Hello,

We are a crop research group with several partner field stations. We need a field plant phenotyping gantry: a machine that rolls along our trial plots and carries instruments over them. Our own workshop will build and look after five a year, so we want to put it together and repair it with farm-workshop tools.

The machine must straddle 14 m of crop without driving on it. The plots that we measure are a row 2.5 m wide down the middle; the rest is guard crop. There are 21 m between the fences. Plants up to 0.9 m tall must pass under everything above those 14 m.

The head carries a fluorescence, a colour, a thermal and a hyperspectral camera, a laser scanner and a range sensor, all on 24 V, with its own lighting. We also want to hang on 60 kg of further instruments. The head must reach any point across the 2.5 m, and its underside must go from 0.6 m or less to at least 1.2 m above the ground. It should cross at 0.4 m/s or faster and rise at 0.15 m/s or faster.

The gantry should travel at 2.4 m/min or more, both ways, on soft soil with slopes up to 5 %. It has to keep straight and hold still on the slope. There is no mains supply in the field. Our soil compacts easily, so please stay under 2.5 t. Nothing that we haul to the site may be longer than 7 m.

It stays outdoors all season in rain, dust and fertiliser spray; electrical enclosures should be IP55. One of us will be present while it runs. We want a stop button at each side and in the middle, and it must stop by itself at the end of the field.

Regards,
The field phenotyping group

**Design reasoning**

**What the field asks for**

Three requirements pull apart. The machine must span 14 m of crop, yet measure only the middle 2.5 m. The head must come down to 0.6 m, yet 0.9 m plants must pass beneath. And five a year have to be built and mended in a farm workshop.

The hardest load on the span is in its middle: the hangers, beam, arm, head, control cabinet and 60 kg of payload come to an estimated 410 kg. For the drives it is soft soil with a 5 % slope. At about 2.26 t with payload (22 kN), and taking 15 % for rolling resistance, the machine needs 0.20 × 22 = 4.4 kN of push.

**A trussed pipe on two towers**

A welded lattice girder would span the crop, but it is much jig work for five machines. A plain 168 mm pipe is simple, but too weak. With half the middle load on each hanger, the moment at the pipe joints is 2.0 kN × 5.3 m, plus 4.7 kN m from the pipe's own weight: about 15 kN m. The 3 mm wall has a section modulus of 63,000 mm³, so it would see 240 MPa, about the yield of S235.

So the pipe gets a truss beneath it. Two lines of 20 mm S355 rods run 650 mm under the pipe, held off by 50 × 5 angles. If they carry the whole moment at mid-span, 2.0 kN × 6.7 m plus about 10 kN m from the weight of the whole span, or 23 kN m, each takes 23 / 0.65 / 2 = 18 kN. Their weakest section is the flattened eye, (39.3 − 17.5) × 8 = 174 mm², at about 100 MPa.

The span comes in three pipes with bolted flanges; the longest is 6.2 m. The middle one has a 5 mm wall, because the hangers clamp on it. The end pipes fall 2.4°.

Each tower has four 75 × 5 angle legs leaning 30°, tied by rungs and standing on a 168 mm base tube. The wheels are 3.9 m apart along the field. Long tubular braces tie the inner legs to the span: two on the left, four on the right.

**Driving without steering**

Four steered wheels would add four pivots and actuators for a machine that only runs straight. I leave the wheels fixed and correct the heading by slowing one tower. Satellite antennas on both towers measure the skew, and both towers stop if one leads by 50 mm.

One 0.55 kW gearmotor in the middle of each base tube drives both wheels through square shafts and bought irrigation gearboxes. A motor at every wheel would double the motors and inverters.

- Speed: 1,450 rpm / 40 / 50 × π × 1.2 m = 2.7 m/min.
- Torque: 3.62 N m × 40 × 0.95 × 50 × 0.4 = 2,750 N m a tower. On a 0.6 m radius that is 4.6 kN, or 9.2 kN for both towers against the 4.4 kN needed.
- Gearboxes: each is rated 5,500 N m and normally gets half of the 2,750.
- Shafts: 1,375 / (50 × 0.4) = 69 N m, which is 31 MPa in a 22 mm square.

At 40 % efficiency the worms should not run backwards, but engine vibration could let one creep. So each gearmotor has a spring-applied brake of 5 N m, of which the slope asks at most 0.05 × 22,000 × 0.6 / 2,000 = 0.33 N m.

**Why the whole column slides**

Rails along the full span would serve crop that nobody measures, and the pipe is cambered. A 4.06 m beam, hung from the middle pipe at 2.19 m, covers the plots.

A fixed column with a sliding head would always reach down to the lowest position and plough through the plants. So the whole 1.76 m column rises with the head. The head's underside travels from 490 to 1,390 mm above the ground.

**Traverse and lift**

A 20 mm screw 3 m long would whirl near 15.1e7 × 17 / 3,000² = 285 rpm. With a 10 mm lead that is under 50 mm/s, so the traverse uses a rack and pinion. The geared servo gives 22 N m / 0.024 m, or some 900 N. Stopping an estimated 160 kg from 500 mm/s within 22 mm takes 160 × 5.7 = 910 N, under the 2,000 N peak. With the load's centre at most 0.27 m behind the rails, which are 170 mm apart, each loaded block bears about 1.2 kN at rest, and braking with the column down adds about 1 kN. That is light for size 20, whose blocks are rated for over 10 kN.

The lift uses a 20 × 10 ball screw. Column, head and payload weigh about 136 kg, or 1,330 N, and need 1,330 × 0.010 / (2π × 0.9) = 2.4 N m; the servo gives 4.8. At 200 mm/s the screw turns at 1,200 rpm. It whirls near 15.1e7 × 16.9 / 1,202² = 1,770 rpm, of which I use at most 80 %. Two angular-contact bearings at the foot keep the screw in tension under the load. A ball screw runs back by itself, so a 6 N m brake holds 3,770 N, 2.8 times the load.

Buffers and fixed stops close both ends of both axes.

**Making five a year**

Legs, rungs and struts are rolled angle, sawn and drilled in jigs. Plates are laser cut, some bent on a brake. The steelwork is hot-dip galvanised against fertiliser, and closed tubes get vents for the zinc bath. The hangers are welded hollow section, powder coated.

Beam and column are 6063 extrusions with their screw lands built in; the beam also has a rain lip. The price is a special die for each. The column's rail grooves are milled. The beam is too long for the mill, so its rails lie on resin beds cast against one master. Seats for bearings and motor are milled from 6061 plate.

Wheels, gearboxes, gearmotors, servos, rails, screw, generator, instruments and switchgear are bought.

**Power, cables and stopping**

An 8 kVA petrol generator rides on rubber mounts on the right tower, against a demand of 3.2 kW. Cables follow the pipe under steel bands. Two energy chains lead them to the carriage and on to the column.

Stop buttons on both towers and the main cabinet share a two-channel loop with an end-of-run switch. The switch's rod meets a post at either end of the field. The posts aren't in the model yet, nor is a hold-to-run bypass to drive back off them while they keep the loop open.

**Building and reaching it**

The pipes and truss are bolted together low down and lifted. Legs, bases and wheels follow, then hangers, beam, the carriage with its column, the head and the electrics. The screw's grease nipple is reached through a plug in the column's back. Rungs lie 785 mm apart, too far for a ladder, so work on the span needs a platform.

**Check against the brief**

- Straddle 14 m: met, about 15.7 m clear at crop height.
- Between fences 21 m apart: met, 18.3 m overall.
- Crop of 0.9 m: met. The lowest item over it is the hand terminal's lead at 1.02 m, with the head raised.
- Measured width: met by the cameras, the range sensor and the laser scanner, which reach at least 1.27 m to each side before a limit switch trips. At the frame's right, the scanner's window would sit 0.41 m off centre and stop about 0.2 m short of the left edge. So it hangs on a bracket behind the frame, with its window near the middle and its underside level with the lamp tray's.
- Head height: met, 490 to 1,390 mm between the stops; the limit switches trip some 15 mm earlier. That leaves 1,390 − 15 − 1,200 = 175 mm for the safety edge under the head.
- Instruments, lighting and 60 kg of payload: met by the drives; the head's strength under the payload and the steadiness of the images are to be tested. Their 24 V feed gives 10 A, of which the sensors and lamps drawn take 9; the further instruments' current must be added up before release.
- Crossing and lifting speed: met, 500 and 200 mm/s.
- Travel speed: 2.7 m/min by calculation, without slip or tyre squash. These may take 12 % before it drops below 2.4, so it is to be measured on soft soil; if it falls short, the inverters must run the motors faster.
- Soft soil and 5 % slope, keeping straight, holding still: to be tested.
- No mains: met by the generator, with 9 A on the worst phase against its 11.5 A.
- Mass under 2.5 t: about 2.2 t estimated, or 2.26 t with payload; to be weighed with the generator and safety edges called for here.
- Hauled length under 7 m: met, 6.2 m.
- IP55: cabinets, tower box and lamp boxes are sealed for it, to be tested. The carriage's hood is drained and would not keep spray off an open board, so the limit switches plug into a bought IP67 module under it. Missed by the generator, for which no rating is specified. It must be ordered with alternator and sockets to IP55, which may add mass; whether this size is sold so, and not only to IP54, is to be checked.
- Stop buttons and end stop: buttons provided, but the middle one is 1.96 m up and must come below the 1.7 m of ISO 13850; the end stop still needs its posts and bypass; stopping distance to be tested.
- Five a year in a farm workshop: met for assembly and repair; the laser cutting, extrusions, milling and zinc go out. So does the casting of the rail beds, which needs a long ground master: the beam arrives ready for its rails.

Weak spots remain. Nothing detects people, so the attendant is part of the safety. Safety edges before and behind each wheel, round the head and under its rim must join the stop loop, and so must edges round and under the laser scanner, which juts out 85 mm behind the rim. Their depth has to follow from the measured stopping distances, and the scanner must still see past those underneath. The strip brushes that close the column are only glued, and need a clamping strip as well. The generator makes the right tower the heavier one on soft ground, so its wheel loads and sinking have to be worked out.

The model that follows still lacks the safety edges, the end posts with their bypass, a lower middle stop button, the brushes' clamping strips and the generator's rating, and all of them hold up its release.

design.py (build123d, millimetres) builds the pieces and their assembly, and ends with product, the parts list, where each made piece names the folder of its shop programs. Part 1 of 6:

FILE: design.py
"""Field phenotyping gantry: a trussed pipe span on two wheeled towers, with a two-axis sensor arm under its middle.

x runs along the span, y along the field, z up.
"""
from collections import defaultdict, namedtuple
from contextlib import contextmanager
from functools import cache
from math import acos, asin, atan2, copysign, cos, degrees, hypot, pi, radians, sin, sqrt, tan

from build123d import *


# ---- Span
PIPE_D, PIPE_WALL = 168, 3  # the stock size next to 6 5/8 inch
MIDDLE_WALL = 5  # the middle pipe bears the hangers' clamps
PIPE_R = PIPE_D / 2
CROWN_Z, JOINT_X, FALL = 4280, 2925, 2.4  # the end pipes fall from the flanged joints
END_PIPE, END_STUB = 6000, 180  # two lengths, butt welded
FLANGE_D, FLANGE_T, FLANGE_PCD, FLANGE_BOLTS, END_CAP_T = 250, 10, 212, 8, 8
MIDDLE_HALF = JOINT_X - FLANGE_T / cos(radians(FALL))
PIPE_END = 2 * FLANGE_T + END_PIPE + END_STUB
SADDLE_R, SADDLE_T = PIPE_R + 0.1, 6
OUTLETS, BLOWOFF_AT, DRAIN_AT = (1450, 4250), 5860, 6110  # along an end pipe
BANDS, BASE_BANDS = (1700, 2700, 4400, 4920), (600, 1300)
STRUT, STRUT_WALL, STRUT_GAUGE, STRUT_LEAN = 50, 5, 28, 41
STRUT_TOP, STRUT_RUN, STRUT_OVER, STRUT_TAIL, STRUT_SADDLE_W = (780, 110), 720, 160, 28, 80
STRUT_PITCH = STRUT_RUN * sqrt(2)
NODE_Y, NODE_Z, NODE_W, NODE_T, NODE_BEND_R, NODE_KNEE = 700, 3630, 220, 8, 10, 55
ROD_D, ROD_SLOPE, ROD_FLAT, ROD_BOLT_X, EYE = 20, 23, 100, 70, 30
TIE_Y, TIE_Z = 625, 3567
ANCHOR_X, ANCHOR_L, ANCHOR_FLANK, ANCHOR_BOLT, WEB_L = 8430, 260, 100, (40, 62), 350
BRACE_D, BRACE_WALL, BRACE_FLAT, BRACE_SADDLE_X, BRACE_SADDLE_S = 48.3, 2.3, 130, 2350, 125
BRACE_VENT = (10, 205)  # for the zinc bath
LUG_W, LUG_HOLE, LUG_L, LUG_T, LUG_HEIGHT = 90, 65, 100, 8, 34

# ---- Towers, square to the end pipes
TOWER_AT, TOWER_H, LEG_LEAN, LEG_SPLAY, LEG_SPREAD = 5315, 3290, 30, 8.5, 660
LEG, LEG_WALL, LEG_GAUGE, LEG_FROM, LEG_TO = 75, 5, 40, -30, 3795
LEG_TOP_BOLTS, LEG_FOOT_BOLTS, LEG_SADDLE_U, LEG_SADDLE_W = (110, 190), (3590, 3760), 638, 110
SADDLE_TIE, SADDLE_TIE_X = (165, 215), 40  # down a leg saddle's flanks, and from its middle
RUNG, RUNG_WALL, RUNG_GAUGE, RUNG_TAIL, RUNG_STEP_OUT = 40, 4, 22, 24, 320
RUNGS = tuple(615 + 785 * k for k in range(4))
BASE_HALF, BASE_WALL, FOOT_T, FOOT_WING, GUSSET_L = 2110, 3.6, 8, 100, 110
CAP_VENT, CAP_VENT_AT = 30, 62  # the base tube's vents and drains for the zinc bath
FOOT_LIP, RIB_BORE = (344, 30), PIPE_D + 2  # the bore passes a tube that is 1 % over size
WHEEL_Y, TYRE_R, TYRE_W, TYRE_LUGS = 1950, 600, 380, 18
MOUNT_X, MOUNT_T, RIB_T = 120, 12, 10  # the drives' mounting faces, from the base tube's axis
GEARBOX_PLATE, GEARBOX_BOLTS = (300, -115, 190), (90, 55)  # width, bottom and top from the axle
MOTOR_PLATE, MOTOR_BOLTS, MOTOR_RIB_Y = (190, -125, 155), (72, -102, 132), 30
TRAY_W, TRAY_L, TRAY_Y, TRAY_UP, TRAY_T, CRADLES = 660, 800, 560, 100, 3, (-220, 220)
GENERATOR, GENERATOR_FEET, MOUNT_H = (480, 680, 600), (150, 270), 25
POST, POST_WALL, POST_L, POSTS_Y, POST_BOLTS = 40, 3, 840, (-1070, -1290), (360, 790)
BOND_AT = (44, 92)  # the steelwork's earth bolt
VANE_AT, VANE, VANE_UP, VANE_BOLTS = -100, (500, 170, 170), 100, (25, 122)
ANTENNA_UP, ANTENNA_OUT, ANTENNA = 245, 48, (70, 26)
BOX_AT, BOX_UP, BOX, BOX_CORNER, BOX_WALL = 350, 257, (290, 230, 248), 30, 4
BOX_BRACKET_W, BOX_BRACKET_T, BOX_BOLTS, BOX_RIM, BOX_BASE_T = 110, 6, (95, 35), 24, 2
BOX_FLANGE, BOX_GASKET, GASKET_SPACER = 22, 3, (4.3, 8, 2)  # the foam is squeezed by a third, down to its spacers
BOX_GLANDS, BOX_RAIL_L = ((-50, -76), (0, -76), (50, -76), (-50, 76), (0, 76)), 170
BOX_RAIL_SCREWS = ((15 - BOX_RAIL_L / 2, 0), (BOX_RAIL_L / 2 - 15, 0))

# ---- Wheel gearbox, bought complete: z runs outboard from its mounting face, y up
GEARBOX_RATIO, CENTRES, WHEEL_AT, WHEEL_FACE, WORM_D = 50, 155, 85, 50, 60
WORM_BEARING, INNER_BEARING, OUTER_BEARING = (72, 82, 100), (90, 28, 48), (95, 190, 213)  # outside, from, to
CHEST_HALF, WORM_FACE, WORM_END, WORM_NECK, INPUT_D, OUTPUT_D, PLAY = 78, 112, 185, 30, 25, 70, 0.03
CASE_H, CASE_R, CASE_ROOM_R, CASE_FLOOR, CASE_RIM_R, CASE_RIM_T = 150, 147, 135, 14, 168, 22
CASE_TOP, CASE_HALF_W, CASE_BOSS_R, MOUNT_PAD = 217, 118, 58, (224, 154, 5)
COVER_PCD, COVER_T, COVER_END, COVER_NOSE_R, CAP_D, CAP_T, CAP_PCD, CAP_SCREW_SUNK = 310, 16, 232, 62, 108, 28, 92, 9
HUB_FACE, HUB_D, HUB_T, HUB_PILOT, STUD_PCD, STUDS, STUD_L = 260, 238, 18, (152, 8), 203.2, 8, 27  # 8 studs M14 x 1.5 on an 8 inch circle
WHEEL_MID, DISC_T, NUT_SEAT = 380, 8, 21  # the wheel nuts' 60 degree seats

# ---- Drive line, under its guards
COUPLER_D, COUPLER_L, COUPLER_GRIP, COUPLER_SLIDE, SHAFT_SQUARE = 70, 110, 40, 6, 22
KEY, KEY_DEPTH = (8, 7, 36), 4  # DIN 6885 A
GUARD_AT, GUARD_WALL, GUARD_L, GUARD_SCREW, GUARD_GAP, SLEEVE_D, SLEEVE_WALL = 120, 3, 145, 11, 25, 40, 2
MOTOR_GUARD_AT = 62
GUARD_SEAT = GUARD_L + 42
SHAFT_FROM = MOTOR_GUARD_AT + GUARD_GAP + COUPLER_L - COUPLER_GRIP + 2
SHAFT_TO = WHEEL_Y - GUARD_AT - GUARD_GAP - COUPLER_L + COUPLER_GRIP - 2
SLEEVE_FROM, SLEEVE_TO = MOTOR_GUARD_AT + GUARD_SEAT, WHEEL_Y - GUARD_AT - GUARD_SEAT - COUPLER_SLIDE

# ---- Hangers: y and z from the pipe's axis
HANGER_X, HANGER, HANGER_WALL, HANGER_Y, HANGER_TOP, HANGER_FOOT = 1575, (140, 80), 3, -450, -280, -2615
HANGER_FRONT, HANGER_BACK = HANGER_Y - HANGER[1] / 2, HANGER_Y + HANGER[1] / 2
CHEEK_T, CHEEK_Y, CHEEK_TOP, CHEEK_KNEE, CHEEK_LOW, CHEEK_TAIL = 8, -60, 125, -225, -340, -640
EAR, EAR_Z, U_BOLT_X, U_BOLT_D = (248, 48, 20), 99, 100, 16  # nuts at 45 N m: 15 kN a leg, 105 MPa in an ear
U_BOLT_R = PIPE_R + U_BOLT_D / 2
HANGER_KEY = (170, 20, 10)  # keeps the hanger from turning on the pipe
ARM, ARM_WALL, KNEE, KNEE_L, PROP_L = 60, 3, 40, 425, 400
KNEE_RUN, PROP_RUN = KNEE_L / sqrt(2), PROP_L / sqrt(2)
SEAT, SEAT_BOLTS = (200, 96, 12), (70, 30)
STRAP, STRAP_BOLT_X, STRAPS_Z = (520, 50, 8), 200, (80, 310)

# ---- Traverse
BEAM_L, BEAM_H, BEAM_W, BEAM_Y, BEAM_Z = 4060, 240, 100, 0, 2190
BEAM_WALL, LAND, RAIN_LIP = 4, 12, 26
BEAM_BACK = BEAM_Y + BEAM_W / 2
ARM_TOP = BEAM_Z - BEAM_H / 2 - SEAT[2]
RAIL_W, RAIL_H, RAIL_PITCH, RAIL_END, RAIL_SEAT, RAIL_TAPE = 20, 17.5, 60, 20, 9, (13, 0.3)  # size 20 profile rail
RIDGE_W, RIDGE, GROOVE_OVER, GROOVE_R = 28, 3, 11, 6  # the lift's rails lie in milled grooves
TROUGH_W, BED_T = RIDGE_W + 2, 2  # the beam is too long for the mill, so its rails lie on beds of cast resin
BLOCK, BLOCK_H, BLOCK_SCREWS, RAIL_SPARE = (78, 44), 30, (18, 16), 30  # rail beyond a block at the end of its way
TRAVERSE_RAIL_L, TRAVERSE_RAIL_Z, TRAVERSE, CARRIAGE_X = 3520, 85, 1460, 670
TRAVERSE_BLOCK_X = (TRAVERSE_RAIL_L - BLOCK[0]) / 2 - TRAVERSE - RAIL_SPARE
RACK_MODULE, PINION_TEETH, RACK_TEETH, RACK_W, RACK_H, RACK_SCREW_Z = 2, 24, 480, 20, 24, 36
PINION_R, PINION_X, PINION_FACE, PINION_HUB = RACK_MODULE * PINION_TEETH / 2, -168, 20, (36, 17)
RACK_PITCH = pi * RACK_MODULE
RACK_L = RACK_TEETH * RACK_PITCH
RACK_SCREWS = [250 * k for k in range(-6, 7) if abs(k) < 6] + [-1480, 1480]
STOP, STOP_SCREWS, STOP_SEAT = (80, RIDGE_W, 52), (20, 52), 16
BUFFER, BUFFER_STUD = (30, 30), 12
CHAIN_TRAY_W, CHAIN_TRAY_H, CHAIN_TRAY_SCREW_Z, CHAIN_TRAY_SCREWS = 180, 97, -18, (-900, -300, 300, 900)
SPLICE, SPLICE_BOLTS, SPLICE_UP = (100, 84, 2), (28, 22), 53
CHAIN_Y, CHAIN_R, CHAIN_FIXED, CHAIN_LOOP = BEAM_Y - (BEAM_W + CHAIN_TRAY_W) / 2, 185, -1100, 1150
Chain = namedtuple("Chain", "end side high cables pitch")  # its end bracket's length, from its middle to a side, its height
TRAVERSE_CHAIN, LIFT_CHAIN, CHAIN_END_T, CHAIN_END_BOLT = Chain(80, 55, 30, 5, 16), Chain(50, 28, 22, 3, 12), 3, -6
SENSOR_Z, TRAVERSE_SENSORS = -45, (-284, -256, -228)  # left limit, home, right limit
FLAG, FLAG_SCREWS, BRAKING_WAY = (100, 24, 4), (68, 90), 40  # a limit trips that far before the buffers, and braking takes 22

# ---- Carriage: x and z from its middle
PLATE_W, PLATE_H, PLATE_T = 620, 530, 15
PLATE_FRONT = BEAM_BACK + BLOCK_H
PLATE_BACK = PLATE_FRONT + PLATE_T
GEARHEAD_FLANGE, GEARHEAD_PILOT, GEARHEAD_PCD, GEARHEAD_SHAFT = (90, 8), 80, 100, 20  # size 80 planetary gearhead with a square flange
GEARHEAD_SEAT, PINION_WAY = 4, 54
HOOD_W, HOOD_D, HOOD_T, HOOD_SCREWS, HOOD_WINDOW = 193, 300, 2, ((-270, -150), (-200, 200)), 125
HOOD_GLANDS, LID_SCREWS = ((-80, 60), (-30, 60), (20, 60), (70, 60)), (-90, 90)
LIFT_SENSOR_X, LIFT_SENSORS = -97, (190, 245)
GUIDE_X, GUIDE_W, GUIDE_T, GUIDE_FROM, GUIDE_TO, GUIDE_SCREWS, GUIDE_WINDOW_Z = 134, 88, 2, 130, 560, (160, 230), 325
BRACKET_W, BRACKET_T, BRACKET_BEND_R, BRACKET_SCREWS = 80, 5, 8, ((-25, 25), 236)
INPUT_MODULE, LAMP_BOARD, BOARD_INSET, BOARD_T = (110, 70, 12), (280, 110), 5, 1.6  # the module's height is that over its ears

# ---- Lift: z from the column's foot, y from its front
COLUMN_W, COLUMN_D, COLUMN_L, COLUMN_FOOT = 144, 110, 1760, 1455
CHANNEL_W, CHANNEL_D, COLUMN_WALL, COLUMN_LAND = 88, 100, 4, 20
COLUMN_FRONT = PLATE_BACK + BLOCK_H
LIFT_UP, LIFT_DOWN = 250, 650
LIFT_RAIL_L, LIFT_RAIL_X, NUT_AT = 1420, 58, BEAM_Z - COLUMN_FOOT
LIFT_RAIL_AT, LIFT_BLOCK_Z = NUT_AT + (LIFT_DOWN - LIFT_UP) / 2, (LIFT_RAIL_L - LIFT_UP - LIFT_DOWN - BLOCK[0]) / 2 - RAIL_SPARE
SCREW_Y, SCREW_D, SCREW_LEAD, BALL_NUT = 55, 20, 10, (36, 58, 47, 50)  # DIN 69051 nut
MOTOR_AT, FIXED_AT, FIXED_T, FLOATING_AT, FLOATING_T = 280, 351, 48, 1560, 24
SERVO, SERVO_PILOT, SERVO_PCD, SERVO_SHAFT, SERVO_SHAFT_L = 80, 70, 90, 19, 35  # 80 mm servo flange
LIFT_SERVO_L, LIFT_ROTOR_END = 238, 160  # from the flange's face: the long stack of this frame size, with brake and encoder
SOCKET_AT, SOCKET_OUT, SOCKET_WINDOW = 130, 18, (80, 40, 8)  # M23; the window lets the servo down out of its coupling
SCREW_BEARING, SCREW_SEAL, BEARING_PLATE = (15, 35, 11), (20, 30, 7), (64, 8)  # 7202 and 6202, DIN 3760
SEAT_W, SEAT_SCREW_X, SEAT_TIE, SHIM, LEAD_IN, TIGHT = 86, 21, 33, (70, 14, 1), 0.5, 0.005  # tight: k5 or m6, on a radius
STRIP_W, STRIP_T, BRUSH_LAP, BRUSH_T = 46, 4, 10, 1.5
NUT_BRACKET, NUT_LEG, NUT_BOLT_Z = (84, 64), 16, 22
COLUMN_SCREWS = [(x, y) for x in (-LIFT_RAIL_X, LIFT_RAIL_X) for y in (10, COLUMN_D - 10)]
LIFT_FLAGS = (NUT_AT + LIFT_SENSORS[0] - LIFT_UP, NUT_AT + LIFT_SENSORS[1] + LIFT_DOWN)
LIFT_CHAIN_AT, LIFT_CHAIN_PLATE_T, LIFT_CHAIN_FIXED, LIFT_CHAIN_LOOP = 1000, 3, 410, 805

# ---- Head: y and z from the middle of its top frame
HEAD, HEAD_Y, BAR, FOOT_PLATE_T = 700, COLUMN_FRONT + 195, 45, 15
PAYLOAD = 60  # kg, besides the head and the sensors that are drawn
HEAD_Z = COLUMN_FOOT - FOOT_PLATE_T - BAR / 2
SIDE_BAR_X = (HEAD - BAR) / 2
CROSS_BARS = (-SIDE_BAR_X, -220, 80, SIDE_BAR_X)
FOOT_PLATE, FOOT_BOLT_X = (230, -250, 110), 98
HEAD_POST, HEAD_POST_Y = (20, 160), 270
LAMP_H, LAMP_LIP, LAMP_T, LAMP_WINDOW = 95, (26, 215), 2, (400, 260)
LAMPS = [(x, y) for x in (-155, 155) for y in (-225, 225)]
LAMP_BOX, LAMP_BOX_WALL, LAMP_BOX_POST, LAMP_BOSS, PANE_T = (304, 134, 40), 2.5, 10, 8, 4
CAMERA_PLATE, CAMERA_T, CAMERA_SCREWS, CAMERA_PLATE_SCREWS = (360, 150, 40), 4, (85, 125), (-70, 70)
CAMERAS = {"Fluorescence camera": (-75, -1, (90, 80, 90), 62), "Colour camera": (55, -1, (55, 55, 80), 40),  # x, side, body, lens
           "Thermal camera": (-5, 1, (45, 50, 70), 32), "Hyperspectral camera": (120, 1, (70, 80, 90), 46),
           "Range sensor": (-150, 1, (36, 36, 66), 30)}
SCANNER, SCANNER_X, SCANNER_SCREWS, SCANNER_SPACER, SCANNER_OUT = (350, 60, 52), -120, (-240, -140), (18, 10), 45  # out: from its bracket's front
HUB, HUB_Y, HUB_SCREW_X, HUB_INLET = (130, 130, 56), 10, 74, (45, 35, 14)
CAMERA_WINDOW_Z, FLASH_RING = 50, (110, 16)
WINDOWS = {"Guide": (46, 100, 10, GUIDE_T), "Camera": (120, 30, 10, CAMERA_T), "Lamp": (*LAMP_WINDOW, 12, LAMP_T)}  # that cables pass: width, height, corner, sheet

# ---- Cabinets: x across, y up, z out of the back
CABINET, TOWER_CABINET, CABINET_Z, TOWER_CABINET_Z = (600, 760, 230), (380, 600, 230), 1635, 1425
CABINET_T, CABINET_LIP, DOOR_H, DOOR_IN, LOCK_IN, LOCK_DOWN = 1.5, 27, 20, 2, 43, 85
STANDOFF_H, MOUNTING_T, MOUNTING_IN, SEAL_W = 12, 2, 55, 18
HINGE_L, HINGE_OUT, HINGE_BACK, HINGE_DOWN, HINGE_SCREW_Y, HINGE_SCREW_Z = 50, 6, 1, 100, 15, (-18, 10.5)
CABINET_RAILS, TOWER_CABINET_RAILS = (220, 20, -200), (140, -110)
ARM_GLANDS, SPAN_GLANDS, RADIO_AT = (-230, -180, -130, 180, 230), (-85, 85, 130), 0
CABINET_GLANDS, TOWER_GLANDS = ARM_GLANDS + SPAN_GLANDS, ((-120, -70, -20), (-110, 110, 55, -55))  # top; top and bottom
GLAND_Z, VENT, VENT_AT, STOP_BUTTON_AT = 175, 92, (-270, 115), (325, 130)
CASE_EARTH, DOOR_EARTH_IN = (0, 120), 110
SWITCH_Y, PILOT_LAMPS = 105, ((-25, 280), (25, 280), (0, 205))

PITCH = {3: 0.5, 4: 0.7, 5: 0.8, 6: 1, 8: 1.25, 10: 1.5, 12: 1.75, 14: 2, 16: 2}
CLEAR = {3: 3.4, 4: 4.5, 5: 5.5, 6: 6.6, 8: 9, 10: 11, 12: 13.5, 14: 15.5, 16: 17.5}  # ISO 273 medium
CLINCH = {4: (5.4, 7.9, 2), 5: (6.4, 8.7, 2)}
STANDOFF = {3: 4.2, 6: 8.7}
LARGE_WASHER, SEALING_WASHER = (8.4, 24, 2), (8.4, 16, 2)  # bore, outside, thickness
PANEL_HOLE, GLAND_HOLE = 22.5, 20.5
X, Y, Z = Vector(1, 0, 0), Vector(0, 1, 0), Vector(0, 0, 1)
BASE = (Align.CENTER, Align.CENTER, Align.MIN)
FLIP, TURN = Rot(180, 0, 0), Rot(0, 0, 180)
SIDES = (-1, 1)


# ======== Modelling features
def frame(origin, x, z):
    return Location(Plane(origin, x_dir=x, z_dir=z))


def facing(origin, z):
    return Location(Plane(origin, z_dir=z))


def spot(place, *point):
    return (place * Pos(*point)).position


def heading(place, way):
    return spot(place, Vector(way)) - place.position


def ring(d, count, start=0):
    return [(d / 2 * cos(radians(start + 360 * k / count)), d / 2 * sin(radians(start + 360 * k / count))) for k in range(count)]


def corners(x, y):
    return [(i * x, j * y) for i in SIDES for j in SIDES]


def outline(points):
    """A polygon in the open sketch, whichever way round its points run."""
    area = sum(a[0] * b[1] - a[1] * b[0] for a, b in zip(points, [*points[1:], points[0]]))
    return Polygon(*(points if area > 0 else points[::-1]), align=None)


def punch(points, d):
    """Round holes in the open sketch."""
    with Locations(*points):
        Circle(d / 2, mode=Mode.SUBTRACT)


def section(points):
    """A half section (r, z), to be revolved about Z."""
    with BuildSketch(Plane.XZ, mode=Mode.PRIVATE) as half:
        outline(points)
    return half.sketch


def turned(points):
    with BuildPart(mode=Mode.PRIVATE) as piece:
        revolve(section(points), Axis.Z)
    return piece.part


def rod(a, b, d, mode=Mode.ADD):
    """A cylinder from a to b in the open part."""
    with Locations(facing(a, Vector(b) - Vector(a))):
        Cylinder(d / 2, (Vector(b) - Vector(a)).length, align=BASE, mode=mode)


def block(a, b, radius=0, along=Axis.Z, mode=Mode.ADD):
    """A box between two corners in the open part, its edges along one axis rounded."""
    low = Vector(*map(min, a, b))
    box = Solid.make_box(*(Vector(*map(max, a, b)) - low), Plane(low))
    add(box.fillet(radius, box.edges().filter_by(along)) if radius else box, mode=mode)


Drilling = namedtuple("Drilling", "at along d depth pitch blind head reamed", defaults=(0, False, None, False))


def plain(points, along, d, depth, head=None):
    """Through holes; head is a counterbore's diameter and depth."""
    return [Drilling(Vector(p), along, d, depth, head=head) for p in points]


def tapped(points, along, d, depth, blind=False, pitch=None):
    return [Drilling(Vector(p), along, d, depth, pitch or PITCH[d], blind) for p in points]


def reamed(points, along, d, depth, blind=False):
    """H7, for dowels."""
    return [Drilling(Vector(p), along, d, depth, blind=blind, reamed=True) for p in points]


def led_bore(d, start, end, x=0):
    """A close bore along Z in the open part, chamfered where it starts."""
    r, way = d / 2, copysign(LEAD_IN, end - start)
    add(Pos(x, 0) * turned([(0, start), (r + LEAD_IN, start), (r, start + way), (r, end), (0, end)]), mode=Mode.SUBTRACT)


def tap_drill(hole):
    return round((hole.d - hole.pitch) * 10 + 0.01) / 10


def drill(holes):
    """Cuts the holes in the open part; a blind thread's pilot runs three pitches on and ends in the drill's point."""
    cutters = []
    for hole in holes:
        r, steps = hole.d / 2, []
        steps += [(hole.head[0] / 2, -2), (hole.head[0] / 2, hole.head[1]), (r, hole.head[1])] if hole.head else [(r, -2)]
        if hole.blind:
            core, floor = tap_drill(hole) / 2, hole.depth + 3 * hole.pitch
            steps += [(r, hole.depth), (core, hole.depth)] * bool(hole.pitch) + [(core, floor), (0, floor + 0.6 * core)]
        else:
            steps += [(r, hole.depth + 0.5), (0, hole.depth + 0.5)]
        cutters.append(facing(hole.at, hole.along) * turned([(0, -2), *steps]))
    add(cutters, mode=Mode.SUBTRACT)


def angle_bar(size, wall, start, end, holes):
    """Rolled angle along X, its heel on the axis."""
    with BuildPart() as bar:
        with BuildSketch(Plane.YZ.offset(start)):
            outline([(0, 0), (size, 0), (size, wall), (wall, wall), (wall, size), (0, size)])
        extrude(amount=end - start)
        drill(holes)
    return bar.part


def box_tube(w, h, wall, start, end, mitres=(0, 0), holes=()):
    """Hollow section along X, w along Y; a mitre moves its end by tan(angle) * y."""
    with BuildPart() as tube:
        with BuildSketch(Plane.YZ.offset(start - w)):
            RectangleRounded(w, h, 2 * wall)
            RectangleRounded(w - 2 * wall, h - 2 * wall, wall, mode=Mode.SUBTRACT)
        extrude(amount=end - start + 2 * w)
        for x, angle, keep in zip((start, end), mitres, (Keep.TOP, Keep.BOTTOM)):
            split(bisect_by=Plane((x, 0, 0), z_dir=(1, -tan(radians(angle)), 0)), keep=keep)
        if holes:
            drill(holes)
    return tube.part


def round_tube(d, wall, start, end, mitres=(0, 0)):
    """Round tube along X; a mitre moves its end by tan(angle) * z."""
    with BuildPart() as tube:
        with BuildSketch(Plane.YZ.offset(start - d)):
            Circle(d / 2)
            Circle(d / 2 - wall, mode=Mode.SUBTRACT)
        extrude(amount=end - start + 2 * d)
        for x, angle, keep in zip((start, end), mitres, (Keep.TOP, Keep.BOTTOM)):
            split(bisect_by=Plane((x, 0, 0), z_dir=(1, 0, -tan(radians(angle)))), keep=keep)
    return tube.part


def flat_ended(d, wall, length, flat):
    """Rod or tube along X with both ends pressed flat and an eye in each."""
    wide, thick = (pi * (d - wall) / 2 + wall, 2 * wall) if wall else (pi * d / 1.6, 0.4 * d)

    def cone(less, sunk):
        wires = []
        for share in (0.004, 0.996):
            w, h = wide + (d - wide) * share - 2 * less, thick + (d - thick) * share - 2 * less
            with BuildSketch(Plane.YZ.offset(flat + 1.2 * d * round(share) + sunk), mode=Mode.PRIVATE) as cut:
                RectangleRounded(w, h, max(d / 2 * share - less, h * 0.02) - 0.002)
            wires.append(cut.sketch.face().outer_wire())
        return Solid.make_loft(wires, True)

    middle = Plane.YZ.offset(length / 2)
    with BuildPart() as end:
        block((0, -wide / 2, -thick / 2), (flat, wide / 2, thick / 2))
        add(cone(0, 0))
        rod((flat + 1.2 * d, 0, 0), (length / 2, 0, 0), d)
        if wall:
            add(cone(wall, 0.01), mode=Mode.SUBTRACT)
            rod((flat + 1.2 * d, 0, 0), (length / 2, 0, 0), d - 2 * wall, Mode.SUBTRACT)
        drill(plain([(EYE, 0, thick / 2)], -Z, CLEAR[16], thick) + plain([(BRACE_VENT[1], 0, d / 2)], -Z, BRACE_VENT[0], d) * bool(wall))
        mirror(about=middle)
    return end.part


class Panel:
    """One flat face of a sheet-metal piece, lying on its own z = 0, with the flanges that are bent from it."""

    def __init__(self, t, points, place=Location(), flat=Location()):
        self.t, self.points, self.place, self.flat = t, points, place, flat
        self.rounds, self.windows, self.notches, self.flanges = [], [], [], []

    def holes(self, points, d):
        self.rounds += [(tuple(p)[:2], d) for p in points]
        return self

    def window(self, centre, w, h, radius):
        self.windows.append((tuple(centre)[:2], w, h, radius))
        return self

    def local(self, *points):
        return [spot(self.place.inverse(), Vector(p)) for p in points]

    def flange(self, a, b, angle, shape, radius):
        """Bends a flange up (angle > 0) from the edge a to b, which has the panel on its left. shape: its flat length, or its outline."""
        a, b = Vector(a), Vector(b)
        half = (b - a).length / 2
        edge, axis = frame((a + b) / 2, a - b, Z), self.t + radius if angle > 0 else -radius
        k = 0.38 if radius <= self.t else 0.43 if radius <= 3 * self.t else 0.5
        allowance = radians(abs(angle)) * (radius + k * self.t)
        points = shape if isinstance(shape, list) else [(-half, 0), (half, 0), (half, shape), (-half, shape)]
        leaf = Panel(self.t, points, self.place * edge * Pos(0, 0, axis) * Rot(angle, 0, 0) * Pos(0, 0, -axis), self.flat * edge * Pos(0, allowance))
        self.flanges.append(dict(leaf=leaf, edge=edge, half=half, angle=angle, radius=radius, axis=axis, k=k, allowance=allowance))
        return leaf

    def face(self):
        with BuildSketch(mode=Mode.PRIVATE) as face:
            outline(self.points)
            for centre, w, h, radius in self.windows:
                with Locations(centre):
                    RectangleRounded(w, h, radius, mode=Mode.SUBTRACT)
            for centre, d in self.rounds:
                punch([centre], d)
            for notch in self.notches:
                add(notch, mode=Mode.SUBTRACT)
        return face.sketch

    def panels(self):
        return [self] + [p for bend in self.flanges for p in bend["leaf"].panels()]


def folded(sheet):
    with BuildPart() as piece:
        for panel in sheet.panels():
            extrude(panel.place * panel.face(), amount=sheet.t)
            for bend in panel.flanges:
                edge, half = panel.place * bend["edge"], bend["half"]
                cut = edge * section([(-half, 0), (half, 0), (half, sheet.t), (-half, sheet.t)])
                revolve(cut, Axis(spot(edge, 0, 0, bend["axis"]), heading(edge, X * bend["angle"])), abs(bend["angle"]))
    return piece.part


def oblong(w, h):
    """Corners of a centred rectangle, anticlockwise from the lower left: its edges are bottom, right, top, left."""
    return [(-w / 2, -h / 2), (w / 2, -h / 2), (w / 2, h / 2), (-w / 2, h / 2)]


def tray(w, h, depth, t, sides=(0, 1, 2, 3)):
    """A pan of those outer sizes, open toward +z, with welded corners. Gives its floor and walls."""
    floor, walls, high = Panel(t, oblong(w - 4 * t, h - 4 * t)), {}, depth - 2 * t
    for k in sides:
        a, b = floor.points[k], floor.points[(k + 1) % 4]
        half = (Vector(b) - Vector(a)).length / 2
        edge = [(half, 0), (half + t - 0.2, t), (half + t - 0.2, high)]
        walls[k] = floor.flange(a, b, 90, edge + [(-x, y) for x, y in edge[::-1]], t)
    return floor, walls


def channel(w, h, depth, t, lip=0):
    """A U of those outer sizes, open at top and bottom, for boxes too deep to be folded from one blank. Gives its floor, walls and lips."""
    floor, walls, lips = Panel(t, oblong(w - 4 * t, h)), {}, {}
    high = depth - 2 * t * (2 if lip else 1)
    for k in (1, 3):
        walls[k] = floor.flange(floor.points[k], floor.points[(k + 1) % 4], 90, high, t)
        if lip:
            lips[k] = walls[k].flange((h / 2, high), (-h / 2, high), 90, lip - 2 * t, t)
    return floor, walls, lips


def gear_outline(module, teeth, tip, backlash):
    """An involute wheel's section, with a gap on +Y and the hob's round root."""
    pressure, pitch_r = radians(20), module * teeth / 2
    base, root = pitch_r * cos(pressure), pitch_r - 1.25 * module

    def half_gap(r):
        roll = acos(min(base / r, 1))
        return (pi / 2 + backlash / 2 / module) / teeth + tan(roll) - roll - tan(pressure) + pressure

    foot = root + 0.32 * module
    flank = [foot + (tip - foot) * k / 3 for k in range(4)]
    toe = half_gap(foot) - 0.3 * module / root
    edges = []
    for k in range(teeth):
        def at(r, angle, k=k):
            angle += pi / 2 + 2 * pi * k / teeth
            return Vector(r * cos(angle), r * sin(angle))

        for side in SIDES:
            edges.append(Edge.make_spline([at(r, side * half_gap(r)) for r in flank]))
            edges.append(Edge.make_three_point_arc(at(root, side * toe), at(root + 0.085 * module, side * (toe + 0.2 * module / root)), at(foot, side * half_gap(foot))))
        edges.append(Edge.make_line(at(root, -toe), at(root, toe)))
        edges.append(Edge.make_three_point_arc(at(tip, half_gap(tip)), at(tip, pi / teeth), at(tip, 2 * pi / teeth - half_gap(tip))))
    face = Face(Wire.combine(edges)[0])
    return face if face.normal_at().Z > 0 else -face


# ======== Where the members lie. side is -1 for the left half and 1 for the right; the far face is the near one turned.
def end_pipe_frame(side):
    return Rot(0, 0, 90 - 90 * side) * Pos(JOINT_X, 0, CROWN_Z) * Rot(0, FALL, 0)


def tower_frame(side):
    return Pos(side * JOINT_X, 0, CROWN_Z) * Rot(0, side * FALL, 0) * Pos(side * TOWER_AT, 0, 0)


def cluster_frame(side):
    drop = (STRUT_TOP[0] - STRUT_SADDLE_W / 2) * tan(radians(FALL / 2))
    return Pos(side * JOINT_X, 0, CROWN_Z - drop) * Rot(0, side * FALL / 2, 0)


def flank(lean):
    """The outer face of a saddle's near flank: x along the pipe, y up the slope."""
    return Rot(90 - lean, 0, 0) * Pos(0, 0, SADDLE_R + SADDLE_T)


def leg_point(hand, along):
    return hand * (LEG_SPREAD - along * sin(radians(LEG_SPLAY))), -along * cos(radians(LEG_SPLAY))


def leg_frame(side, hand):
    return tower_frame(side) * flank(LEG_LEAN) * Pos(hand * LEG_SPREAD, 0) * Rot(0, 0, hand * (90 - LEG_SPLAY)) * Pos(0, -LEG_GAUGE)


def strut_point(hand, run):
    return hand * (STRUT_TOP[0] - run), -STRUT_TOP[1] - run


def node_frame(side):
    return Pos(side * JOINT_X, -NODE_Y, NODE_Z) * Rot(ROD_SLOPE, 0, 0) * Pos(0, 0, -NODE_T)


def anchor_frame(side):
    set_back = (NODE_BEND_R + NODE_T) * tan(radians(ROD_SLOPE))
    return Pos(side * (ANCHOR_X + ANCHOR_L / 2), 0, NODE_Z + NODE_Y * tan(radians(ROD_SLOPE))) * Rot(ROD_SLOPE, 0, 0) * Pos(0, -set_back, -NODE_T)


def lug_root(side, along):
    return spot(leg_frame(side, -side), side * along, 0, LUG_HEIGHT)


def brace_plane(side):
    """The lower braces lie in the plane through the node and the inner leg."""
    knee = spot(node_frame(side), 0, -NODE_KNEE, NODE_T)
    return knee, (lug_root(side, RUNGS[3]) - knee).cross(lug_root(side, RUNGS[0]) - knee).normalized() * side


def upper_brace_lean():
    root = lug_root(1, RUNGS[1]) - Z * CROWN_Z
    return degrees(atan2(-root.Y, -root.Z) - asin((SADDLE_R + SADDLE_T) / hypot(root.Y, root.Z)))


def lug_frame(side, along, normal):
    out = heading(leg_frame(side, -side), -Y)
    y = (out - normal * out.dot(normal)).normalized()
    return frame(lug_root(side, along) - normal * LUG_T + y * max(LUG_T * normal.dot(out) / y.dot(out), 0), y.cross(normal), normal)


def brace_ends(side, rung):
    """The near brace to that rung's height: its lug, and the bolt at its upper end."""
    if rung == 1:
        top = Pos(side * BRACE_SADDLE_X, 0, CROWN_Z) * flank(upper_brace_lean()) * Pos(0, -BRACE_SADDLE_S)
    else:
        leaf = node_sheet(side).flanges[1]["leaf"]
        top = node_frame(side) * leaf.place * Pos(*leaf.rounds[0][0], NODE_T)
    return lug_frame(side, RUNGS[rung], heading(top, Z)), top


def brace_length(rung):
    lug, top = brace_ends(1, rung)
    return round((spot(lug, 0, LUG_HOLE, LUG_T) - top.position).length) + 2 * EYE


def rod_ends(side):
    return (node_frame(side) * Pos(side * ROD_BOLT_X, 0, NODE_T),
            anchor_frame(side) * Pos(side * (ANCHOR_BOLT[0] - ANCHOR_L / 2), -ANCHOR_BOLT[1], NODE_T))


BASE_AXIS = spot(tower_frame(1), 0, 0, -TOWER_H)
BASE_UP = BASE_AXIS.Z - TYRE_R
END_ROD_L = round((rod_ends(1)[0].position - rod_ends(1)[1].position).length) + 2 * EYE
MIDDLE_ROD_L = 2 * (JOINT_X - ROD_BOLT_X + EYE)


# ======== Span
@cache
def make_middle_pipe():
    return round_tube(PIPE_D, MIDDLE_WALL, -MIDDLE_HALF, MIDDLE_HALF, (-FALL, FALL))


@cache
def make_end_pipe():
    return round_tube(PIPE_D, PIPE_WALL, 0, END_PIPE)


@cache
def make_pipe_stub():
    return round_tube(PIPE_D, PIPE_WALL, 0, END_STUB)


FLANGE_HOLES = ring(FLANGE_PCD, FLANGE_BOLTS, 22.5)


@cache
def make_pipe_flange():
    with BuildPart() as flange:
        with BuildSketch():
            Circle(FLANGE_D / 2)
            punch([(0, 0)], 160)
            punch(FLANGE_HOLES, CLEAR[12])
        extrude(amount=FLANGE_T)
    return flange.part


@cache
def make_end_cap():
    with BuildPart() as cap:
        with BuildSketch():
            Circle(FLANGE_D / 2)
            punch(FLANGE_HOLES, CLEAR[12])
            punch([(0, -72)], 10)  # weep hole
        extrude(amount=END_CAP_T)
    return cap.part


# The dry pipe's outlets and drains: socket and plug as one piece on the unpierced wall
OUTLET_PLUG = [(0, 0), (14, 0), (14, 13), (13, 14), (9, 14), (9, 21), (8, 22), (0, 22)]
DRAIN_PLUG = [(0, 0), (16, 0), (16, 26), (26, 30), (26, 45), (24, 47), (0, 47)]


@cache
def make_outlet_plug():
    return turned(OUTLET_PLUG)


@cache
def make_drain_plug():
    return turned(DRAIN_PLUG)


def saddle_sheet(lean, width, length, holes, d):
    """Rolled over the pipe's top; its flanks carry the same holes, opposite each other."""
    near = Panel(SADDLE_T, [(-width / 2, -length), (width / 2, -length), (width / 2, 0), (-width / 2, 0)]).holes(holes, d)
    near.flange((width / 2, 0), (-width / 2, 0), 2 * lean - 180, length, SADDLE_R).holes([(x, -y) for x, y in holes], d)
    return near


def leg_saddle_sheet():
    holes = [(x - LEG_SADDLE_U, y) for x, y in (leg_point(1, along) for along in LEG_TOP_BOLTS)]
    return saddle_sheet(LEG_LEAN, LEG_SADDLE_W, LEG_TOP_BOLTS[1] + 30, holes, CLEAR[12])


def strut_saddle_sheet():
    return saddle_sheet(STRUT_LEAN, STRUT_SADDLE_W, STRUT_TOP[1] + 30, [(0, -STRUT_TOP[1])], CLEAR[12])


def brace_saddle_sheet():
    return saddle_sheet(upper_brace_lean(), LUG_W, BRACE_SADDLE_S + 40, [(0, -BRACE_SADDLE_S)], CLEAR[16])


@cache
def make_leg_saddle():
    return folded(leg_saddle_sheet())


@cache
def make_saddle_tie():
    """Joins a leg saddle's flanks under the pipe."""
    ends = [spot(flank(LEG_LEAN), 0, -along, -SADDLE_T) for along in SADDLE_TIE]
    with BuildPart() as tie:
        with BuildSketch():
            outline([(p.Y, p.Z) for p in ends] + [(-p.Y, p.Z) for p in ends[::-1]])
        extrude(amount=SADDLE_T)
    return tie.part


@cache
def make_strut_saddle():
    return folded(strut_saddle_sheet())


@cache
def make_brace_saddle():
    return folded(brace_saddle_sheet())


def rod_anchor_sheet():
    half, bolt_x = ANCHOR_L / 2, ANCHOR_BOLT[0] - ANCHOR_L / 2
    wing = [(-half, 0), (half, 0), (half, 45), (-20, ANCHOR_FLANK), (-half, ANCHOR_FLANK)]
    near = Panel(NODE_T, [(x, -y) for x, y in wing]).holes([(bolt_x, -ANCHOR_BOLT[1])], CLEAR[16])
    near.flange((half, 0), (-half, 0), -2 * ROD_SLOPE, wing, NODE_BEND_R).holes([(bolt_x, ANCHOR_BOLT[1])], CLEAR[16])
    return near


@cache
def make_rod_anchor():
    return folded(rod_anchor_sheet())


ANCHOR_CREST = NODE_Z + NODE_Y * tan(radians(ROD_SLOPE)) - (NODE_BEND_R + NODE_T) * (1 / cos(radians(ROD_SLOPE)) - 1)


@cache
def make_anchor_web():
    def under_pipe(x):
        return CROWN_Z - (ANCHOR_X + x - JOINT_X) * tan(radians(FALL)) - PIPE_R / cos(radians(FALL)) - ANCHOR_CREST

    with BuildPart() as web:
        with BuildSketch():
            outline([(0, 0), (ANCHOR_L, 0), (WEB_L, under_pipe(WEB_L) - 10), (WEB_L, under_pipe(WEB_L)), (0, under_pipe(0))])
        extrude(amount=NODE_T)
    return web.part


@cache
def node_sheet(side):
    """The rods lie on its middle face, the struts on its upper flange and the brace on its lower one."""
    into, struts = node_frame(side).inverse(), cluster_frame(side) * flank(STRUT_LEAN)
    edges = []
    for (point, normal), up in (((struts.position, heading(struts, Z)), 1), (brace_plane(side), -1)):
        point, normal = spot(into, point), heading(into, normal)
        angle, lean = acos(normal.Z), hypot(normal.X, normal.Y)
        out = Vector(normal.X, normal.Y) * (-up / lean)
        start = -up * (normal.dot(point) - normal.Z * NODE_T) / lean - (NODE_BEND_R + NODE_T * (up < 0)) * tan(angle / 2)
        edges.append(([(x, (start - out.X * x) / out.Y) for x in (up * NODE_W / 2, -up * NODE_W / 2)], up * degrees(angle)))
    plate = Panel(NODE_T, edges[0][0] + edges[1][0]).holes([(-ROD_BOLT_X, 0), (ROD_BOLT_X, 0)], CLEAR[16])
    upper = plate.flange(*edges[0][0], edges[0][1], 95, NODE_BEND_R)
    upper.holes(upper.local(*(spot(into * struts, *strut_point(hand, STRUT_RUN)) for hand in SIDES)), CLEAR[12])
    plate.flange(*edges[1][0], edges[1][1], 100, NODE_BEND_R).holes([(-side * 55, 62)], CLEAR[16])
    return plate


def node_plate_left_sheet():
    return node_sheet(-1)


def node_plate_right_sheet():
    return node_sheet(1)


@cache
def make_node_plate_left():
    return folded(node_plate_left_sheet())


@cache
def make_node_plate_right():
    return folded(node_plate_right_sheet())


@cache
def make_node_rib():
    top = [spot(node_frame(1), 0, y, 0) for y in (-32, 32)]
    with BuildPart() as rib:
        with BuildSketch():
            outline([(p.Y + TIE_Y, p.Z - TIE_Z) for p in top] + [(32, 32), (32, -32), (-40, -32)])
            punch([(0, 0)], CLEAR[12])
        extrude(amount=NODE_T)
    return rib.part


def bolt_line(places, gauge, wall):
    return plain([(x, gauge, wall) for x in places], -Z, CLEAR[12], wall)


# size, wall, from, to, holes
STRUT_LEFT = (STRUT, STRUT_WALL, -STRUT_OVER, round(STRUT_PITCH) + STRUT_TAIL, bolt_line((0, STRUT_PITCH), STRUT_GAUGE, STRUT_WALL))
STRUT_RIGHT = (STRUT, STRUT_WALL, -round(STRUT_PITCH) - STRUT_TAIL, STRUT_OVER, bolt_line((0, -STRUT_PITCH), STRUT_GAUGE, STRUT_WALL))
CROSS_TIE = (STRUT, STRUT_WALL, -TIE_Y - STRUT_TAIL, TIE_Y + STRUT_TAIL, bolt_line((-TIE_Y, TIE_Y), STRUT_GAUGE, STRUT_WALL))


@cache
def make_strut_left():
    return angle_bar(*STRUT_LEFT)


@cache
def make_strut_right():
    return angle_bar(*STRUT_RIGHT)


@cache
def make_cross_tie():
    return angle_bar(*CROSS_TIE)


@cache
def make_middle_rod():
    return flat_ended(ROD_D, 0, MIDDLE_ROD_L, ROD_FLAT)


@cache
def make_end_rod():
    return flat_ended(ROD_D, 0, END_ROD_L, ROD_FLAT)


@cache
def make_upper_brace():
    return flat_ended(BRACE_D, BRACE_WALL, brace_length(1), BRACE_FLAT)


@cache
def make_left_brace():
    return flat_ended(BRACE_D, BRACE_WALL, brace_length(2), BRACE_FLAT)


@cache
def make_lower_brace():
    return flat_ended(BRACE_D, BRACE_WALL, brace_length(3), BRACE_FLAT)


@cache
def make_brace_lug():
    with BuildPart() as lug:
        with BuildSketch() as face:
            Rectangle(LUG_W, LUG_L, align=(Align.CENTER, Align.MIN))
            fillet(face.vertices().group_by(Axis.Y)[-1], 30)
            punch([(0, LUG_HOLE)], CLEAR[16])
        extrude(amount=LUG_T)
    return lug.part


VANE_HOLES = [(hand * VANE_BOLTS[0], VANE_BOLTS[1]) for hand in SIDES]


@cache
def make_vane_foot():
    with BuildPart() as foot:
        with BuildSketch():
            outline([(-42, 70), (42, 70), (42, VANE_BOLTS[1] + 18), (-42, VANE_BOLTS[1] + 18)])
            Circle(SADDLE_R, mode=Mode.SUBTRACT)
            punch(VANE_HOLES, CLEAR[8])
        extrude(amount=SADDLE_T)
    return foot.part


@cache
def make_vane():
    top, bottom, high = VANE
    with BuildPart() as vane:
        with BuildSketch() as face:
            outline([(-bottom / 2, VANE_UP), (bottom / 2, VANE_UP), (top / 2, VANE_UP + high), (-top / 2, VANE_UP + high)])
            fillet(face.vertices(), 5)
            punch(VANE_HOLES, CLEAR[8])
        extrude(amount=3)
    return vane.part


def antenna_bracket_sheet():
    """Shares the right vane's bolts, and holds a satellite antenna level with the vane's top."""
    t, half, top = 3, 42, ANTENNA_UP - 6
    leg = Panel(t, [(-half, VANE_UP), (half, VANE_UP), (half, top), (-half, top)]).holes(VANE_HOLES, CLEAR[8])
    leg.flange((half, top), (-half, top), 90, 2 * ANTENNA_OUT - 18, t).holes([(0, ANTENNA_OUT - 2 * t)], GLAND_HOLE)
    return leg


@cache
def make_antenna_bracket():
    return folded(antenna_bracket_sheet())


@cache
def make_antenna():
    r, high = ANTENNA[0] / 2, ANTENNA[1]
    return turned([(0, -13), (10, -13), (10, 0), (r, 0), (r, 8), (r - 5, high - 8), (r - 16, high), (0, high)])


BOX_BRACKET_BACK, BOX_BRACKET_H, BOX_BRACKET_ARMS = 25 - BOX[0] / 2, BOX_UP - PIPE_R, (190, 235)
BOX_BRACKET_HOLES = (plain([(x, y, BOX_BRACKET_H) for x, y in corners(*BOX_BOLTS)], -Z, CLEAR[6], BOX_BRACKET_T)
                     + plain([(x, y, BOX_BRACKET_H) for x, y in BOX_RAIL_SCREWS], -Z, 12, BOX_BRACKET_T))


@cache
def make_box_bracket():
    """Its foot is welded along the pipe's top, and the tower box stands on its upper arm."""
    t, half, back, (low, top) = BOX_BRACKET_T, BOX_BRACKET_W / 2, BOX_BRACKET_BACK, BOX_BRACKET_ARMS
    foot, high = Panel(t, [(back, -half), (back + low, -half), (back + low, half), (back, half)]), BOX_BRACKET_H - 4 * t
    foot.flange((back, half), (back, -half), 90, high, t).flange((half, high), (-half, high), 90, top, t)
    with BuildPart() as bracket:
        add(folded(foot))
        drill(BOX_BRACKET_HOLES)
    return bracket.part


BOX_SCREWS = corners(85, BOX[1] / 2 - 12)
BOX_OPENING = (BOX[0] - 2 * BOX_FLANGE, BOX[1] - 2 * BOX_FLANGE, 12)
BOX_COVER_THREADS = tapped(BOX_SCREWS, Z, 4, BOX_WALL)


def box_base_sheet():
    """Its rim hangs down as a drip edge."""
    floor = tray(BOX[0] + 8, BOX[1] + 8, BOX_RIM, BOX_BASE_T)[0]
    floor.holes(corners(*BOX_BOLTS), CLEAR[6]).holes([(x, -y) for x, y in BOX_GLANDS], GLAND_HOLE)
    return floor.holes(BOX_RAIL_SCREWS, CLINCH[5][0]).holes(BOX_SCREWS, 6)


@cache
def make_box_base():
    return folded(box_base_sheet())


@cache
def make_box_gasket():
    with BuildPart() as gasket:
        with BuildSketch():
            RectangleRounded(BOX[0] - 2, BOX[1] - 2, BOX_CORNER - 1)
            RectangleRounded(*BOX_OPENING, mode=Mode.SUBTRACT)
            punch(BOX_SCREWS, GASKET_SPACER[1] + 1)
        extrude(amount=BOX_GASKET)
    return gasket.part


def box_shape(wall):
    """The tower box's cover less that wall: an upright skirt, sides that lean in, and a round shoulder."""
    w, d, high = BOX
    with BuildPart(mode=Mode.PRIVATE) as body:
        with BuildSketch(Plane.XY.offset(wall)):
            RectangleRounded(w - 2 * wall, d - 2 * wall, BOX_CORNER - wall)
        extrude(amount=10 - wall)
        extrude(body.faces().sort_by(Axis.Z)[-1], amount=high - 10 - wall, taper=2)
        fillet(body.edges().group_by(Axis.Z)[-1], 20 - wall)
        fillet(body.edges().group_by(Axis.Z)[0], 6 - wall)
    return body.part

@cache
def make_box_cover():
    with BuildPart() as cover:
        add(box_shape(0))
        add(box_shape(BOX_WALL), mode=Mode.SUBTRACT)
        with BuildSketch():
            RectangleRounded(*BOX_OPENING)
        extrude(amount=BOX_WALL, mode=Mode.SUBTRACT)
        drill(BOX_COVER_THREADS)
    return cover.part


# ======== Towers
LEG_BOLTS = LEG_TOP_BOLTS + RUNGS + LEG_FOOT_BOLTS
LEG_LEFT = (LEG, LEG_WALL, LEG_FROM, LEG_TO, bolt_line(LEG_BOLTS, LEG_GAUGE, LEG_WALL))
LEG_RIGHT = (LEG, LEG_WALL, -LEG_TO, -LEG_FROM, bolt_line([-x for x in LEG_BOLTS], LEG_GAUGE, LEG_WALL))


def rung_bar(k, left=0, right=0):
    half = leg_point(1, RUNGS[k])[0]
    return RUNG, RUNG_WALL, -round(half) - RUNG_TAIL - left, round(half) + RUNG_TAIL + right, bolt_line((-half, half), RUNG_GAUGE, RUNG_WALL)


TOP_RUNG, SECOND_RUNG, THIRD_RUNG, BOTTOM_RUNG = map(rung_bar, range(4))
STEP_RUNG_LEFT, STEP_RUNG_RIGHT = rung_bar(1, left=RUNG_STEP_OUT), rung_bar(1, right=RUNG_STEP_OUT)


@cache
def make_leg_left():
    return angle_bar(*LEG_LEFT)


@cache
def make_leg_right():
    return angle_bar(*LEG_RIGHT)


@cache
def make_top_rung():
    return angle_bar(*TOP_RUNG)


@cache
def make_second_rung():
    return angle_bar(*SECOND_RUNG)


@cache
def make_third_rung():
    return angle_bar(*THIRD_RUNG)


@cache
def make_bottom_rung():
    return angle_bar(*BOTTOM_RUNG)


@cache
def make_step_rung_left():
    return angle_bar(*STEP_RUNG_LEFT)


@cache
def make_step_rung_right():
    return angle_bar(*STEP_RUNG_RIGHT)


@cache
def make_base_tube():
    return round_tube(PIPE_D, BASE_WALL, -BASE_HALF, BASE_HALF)


@cache
def make_tube_cap():
    with BuildPart() as cap:
        with BuildSketch():
            Circle(PIPE_R - 1.5)
            punch([(0, hand * CAP_VENT_AT) for hand in SIDES], CAP_VENT)
        extrude(amount=4)
    return cap.part


FOOT_AT = (TOWER_H + (SADDLE_R + SADDLE_T - FOOT_T) * sin(radians(LEG_LEAN))) / cos(radians(LEG_LEAN))  # down the slope to the base tube's axis
STATION_UP, RUN_SWITCH_UP, SWITCH_SCREWS = 245, 420, ((-40, 0), (40, 0))
RUN_ROD = 500  # the end-of-run switch's rod reaches well past the generator's tray
STATION_HOLES, RUN_SWITCH_HOLES = (plain([(x, up, FOOT_T) for x, _ in SWITCH_SCREWS], -Z, CLEAR[5], FOOT_T) for up in (STATION_UP, RUN_SWITCH_UP))


def foot_point(hand, along, out=0):
    x, y = leg_point(hand, along)
    return x + hand * out, y + FOOT_AT


def foot_sheet(bolts):
    """Leans with the legs, and straddles the base tube in an oval notch."""
    oval = [(SADDLE_R * cos(radians(a)), SADDLE_R * sin(radians(a)) / cos(radians(LEG_LEAN))) for a in range(10, 171, 10)]
    edge = [(FOOT_WING, oval[0][1]), foot_point(1, LEG_TO, LEG_GAUGE - 6), foot_point(1, bolts[0] - 35, LEG_GAUGE - 6)]
    with BuildSketch(mode=Mode.PRIVATE) as notch:
        with BuildLine():
            Line(oval[-1], oval[0])
            for k in range(0, len(oval) - 1, 2):
                ThreePointArc(*oval[k:k + 3])
        make_face()
    plate = Panel(FOOT_T, [(-x, y) for x, y in edge[::-1]] + edge).holes([foot_point(hand, along) for hand in SIDES for along in bolts], CLEAR[12])
    plate.notches.append(notch.sketch)
    return plate


def tall_foot_sheet():
    """Its top edge is turned out between the legs."""
    plate = foot_sheet(RUNGS[3:] + LEG_FOOT_BOLTS)
    top = plate.points[0][1]
    plate.flange((FOOT_LIP[0] / 2, top), (-FOOT_LIP[0] / 2, top), 90, FOOT_LIP[1], NODE_BEND_R)
    return plate


def drilled_sheet(sheet, holes):
    with BuildPart() as plate:
        add(folded(sheet))
        drill(holes)
    return plate.part


@cache
def make_foot_plate():
    return drilled_sheet(foot_sheet(LEG_FOOT_BOLTS), STATION_HOLES)


@cache
def make_tall_foot_plate():
    return drilled_sheet(tall_foot_sheet(), RUN_SWITCH_HOLES)


@cache
def make_foot_gusset():
    with BuildPart() as gusset:
        with BuildSketch():
            slope = tan(radians(90 - LEG_LEAN))
            outline([(12, 0), (GUSSET_L, 0), (GUSSET_L, GUSSET_L * slope), (8, 8 * slope)])
        extrude(amount=FOOT_T)
    return gusset.part


def mounting_plate(size, holes, d):
    w, bottom, top = size
    with BuildPart() as plate:
        with BuildSketch():
            with Locations((0, (bottom + top) / 2)):
                RectangleRounded(w, top - bottom, 4)
            punch(holes, d)
        extrude(amount=MOUNT_T)
    return plate.part


MOTOR_HOLES = [(hand * MOTOR_BOLTS[0], y) for hand in SIDES for y in MOTOR_BOLTS[1:]]


@cache
def make_gearbox_plate():
    return mounting_plate(GEARBOX_PLATE, corners(*GEARBOX_BOLTS), CLEAR[16])


@cache
def make_motor_plate():
    return mounting_plate(MOTOR_PLATE, MOTOR_HOLES, CLEAR[12])


@cache
def make_gearbox_rib():
    face, low = MOUNT_X - MOUNT_T, GEARBOX_PLATE[1] - BASE_UP + 5
    with BuildPart() as rib:
        with BuildSketch():
            Circle(PIPE_R + 16)
            outline([(face, low), (face, 15), (0, 15), (-85, -50), (face - 40, low)])
            punch([(0, RIB_BORE / 2 - SADDLE_R)], RIB_BORE)  # the tube lies in the bottom of the bore
        extrude(amount=RIB_T)
    return rib.part


@cache
def make_gearbox_stay():
    face, low = MOUNT_X - MOUNT_T, GEARBOX_PLATE[1] - BASE_UP + 5
    with BuildPart() as stay:
        with BuildSketch():
            outline([(face, low), (face, -5), (-98, -5), (-85, -50), (face - 40, low)])
            Circle(SADDLE_R, mode=Mode.SUBTRACT)
        extrude(amount=RIB_T)
    return stay.part


@cache
def make_motor_rib():
    face = MOUNT_X - MOUNT_T
    with BuildPart() as rib:
        with BuildSketch():
            outline([(face, -125), (face, 125), (25, 98), (25, -98)])
            Circle(SADDLE_R, mode=Mode.SUBTRACT)
        extrude(amount=RIB_T)
    return rib.part


@cache
def make_tray_cradle():
    half = TRAY_W / 2 - 20
    with BuildPart() as cradle:
        with BuildSketch():
            outline([(-half, TRAY_UP), (-half, TRAY_UP - 25), (-100, 20), (100, 20), (half, TRAY_UP - 25), (half, TRAY_UP)])
            Circle(SADDLE_R, mode=Mode.SUBTRACT)
        extrude(amount=SADDLE_T)
    return cradle.part


def generator_tray_sheet():
    floor = tray(TRAY_W, TRAY_L, 32, TRAY_T, sides=(1, 3))[0]
    return floor.holes(corners(*GENERATOR_FEET), CLEAR[8]).holes(corners(280, 350), 20)  # drains


@cache
def make_generator_tray():
    return folded(generator_tray_sheet())


# w, h, wall, from, to, mitres, holes
CABINET_POST = (POST, POST, POST_WALL, 0, POST_L, (0, 0),
                plain([(x, 0, POST / 2) for x in POST_BOLTS], -Z, CLEAR[8], POST_WALL)
                + plain([(x, 0, -POST / 2) for x in POST_BOLTS], Z, 22, POST_WALL)  # for the nut's socket
                + plain([(x, POST / 2, 0) for x in (30, POST_L - 90)], -Y, 12, POST_WALL))


@cache
def make_post_gusset():
    with BuildPart() as gusset:
        with BuildSketch():
            outline([(-78, 30), (78, 30), (78, 60), (POST / 2, 170), (-POST / 2, 170), (-78, 60)])
            Circle(SADDLE_R, mode=Mode.SUBTRACT)
            punch([BOND_AT], CLEAR[6])
        extrude(amount=SADDLE_T)
    return gusset.part


@cache
def make_cabinet_post():
    return box_tube(*CABINET_POST)


# ======== Wheel gearbox: its taper bearings are drawn as collars and its worm and throated wheel without teeth
COVER_BACK, HUB_BACK = CASE_H + COVER_T, HUB_FACE - HUB_T
MOUNT_THREADS = tapped([(x, y, 0) for x, y in corners(*GEARBOX_BOLTS)], Z, 16, 26, True)
CAP_THREAD = tapped([(0, CAP_D / 2, GUARD_AT + GUARD_SCREW - WORM_FACE)], -Y, 5, 12, True)
STUD_PLACES = ring(STUD_PCD, STUDS, 22.5)


def housing_room():
    """The wheel's drum and the worm's chest, round the bearing boss and the bolt bosses."""
    with BuildPart(mode=Mode.PRIVATE) as room:
        revolve(section([(0, INNER_BEARING[2]), (CASE_BOSS_R, INNER_BEARING[2]), (CASE_BOSS_R + 2, CASE_FLOOR), (CASE_ROOM_R, CASE_FLOOR), (CASE_ROOM_R, CASE_H), (0, CASE_H)]), Axis.Z)
        block((-CHEST_HALF, 85, CASE_FLOOR + 1), (CHEST_HALF, CASE_TOP - CASE_FLOOR, WHEEL_AT + 42), 6)
        for x, y in corners(*GEARBOX_BOLTS):
            rod((x, y, 0), (x, y, 44), 40, Mode.SUBTRACT)
    return room.part


@cache
def make_gearbox_housing():
    """Mounting pad, drum, worm chest and rim, with the filler and breather plugs on top."""
    lean, back, rim = tan(radians(1)), MOUNT_PAD[2], CASE_H - CASE_RIM_T
    with BuildPart() as housing:
        with Locations((0, 0, back)):
            Cone(CASE_R - (CASE_H - back) * lean, CASE_R, CASE_H - back, align=BASE)
        with BuildSketch(Plane.XY.offset(CASE_H)):
            with Locations((0, (CASE_TOP + 60) / 2)):
                RectangleRounded(2 * CASE_HALF_W, CASE_TOP - 60, 10)
        extrude(amount=back - CASE_H, taper=1)
        fillet(housing.faces().sort_by(Axis.Z)[0].edges(), 4)
        with BuildSketch(Plane.XY.offset(back)):
            RectangleRounded(*MOUNT_PAD[:2], 22)
        extrude(amount=-back, taper=1)
        revolve(section([(0, rim - 8), (CASE_R - 2, rim - 8), (CASE_R + 6, rim), (CASE_RIM_R - 3, rim), (CASE_RIM_R - 0.4, rim + 3), (CASE_RIM_R, CASE_H), (0, CASE_H)]), Axis.Z)
        add(housing_room(), mode=Mode.SUBTRACT)
        rod((0, 0, INNER_BEARING[1]), (0, 0, INNER_BEARING[2]), INNER_BEARING[0], Mode.SUBTRACT)
        for hand in SIDES:
            for d, x in ((CAP_D + 2, WORM_FACE), (WORM_BEARING[0], CHEST_HALF - 1)):
                rod((hand * x, CENTRES, WHEEL_AT), (hand * (WORM_FACE + 20), CENTRES, WHEEL_AT), d, Mode.SUBTRACT)
            add(frame((hand * 35, CASE_TOP - 1, WHEEL_AT), X, Y) * make_oil_plug(hand > 0))
        drill(MOUNT_THREADS)
    return housing.part
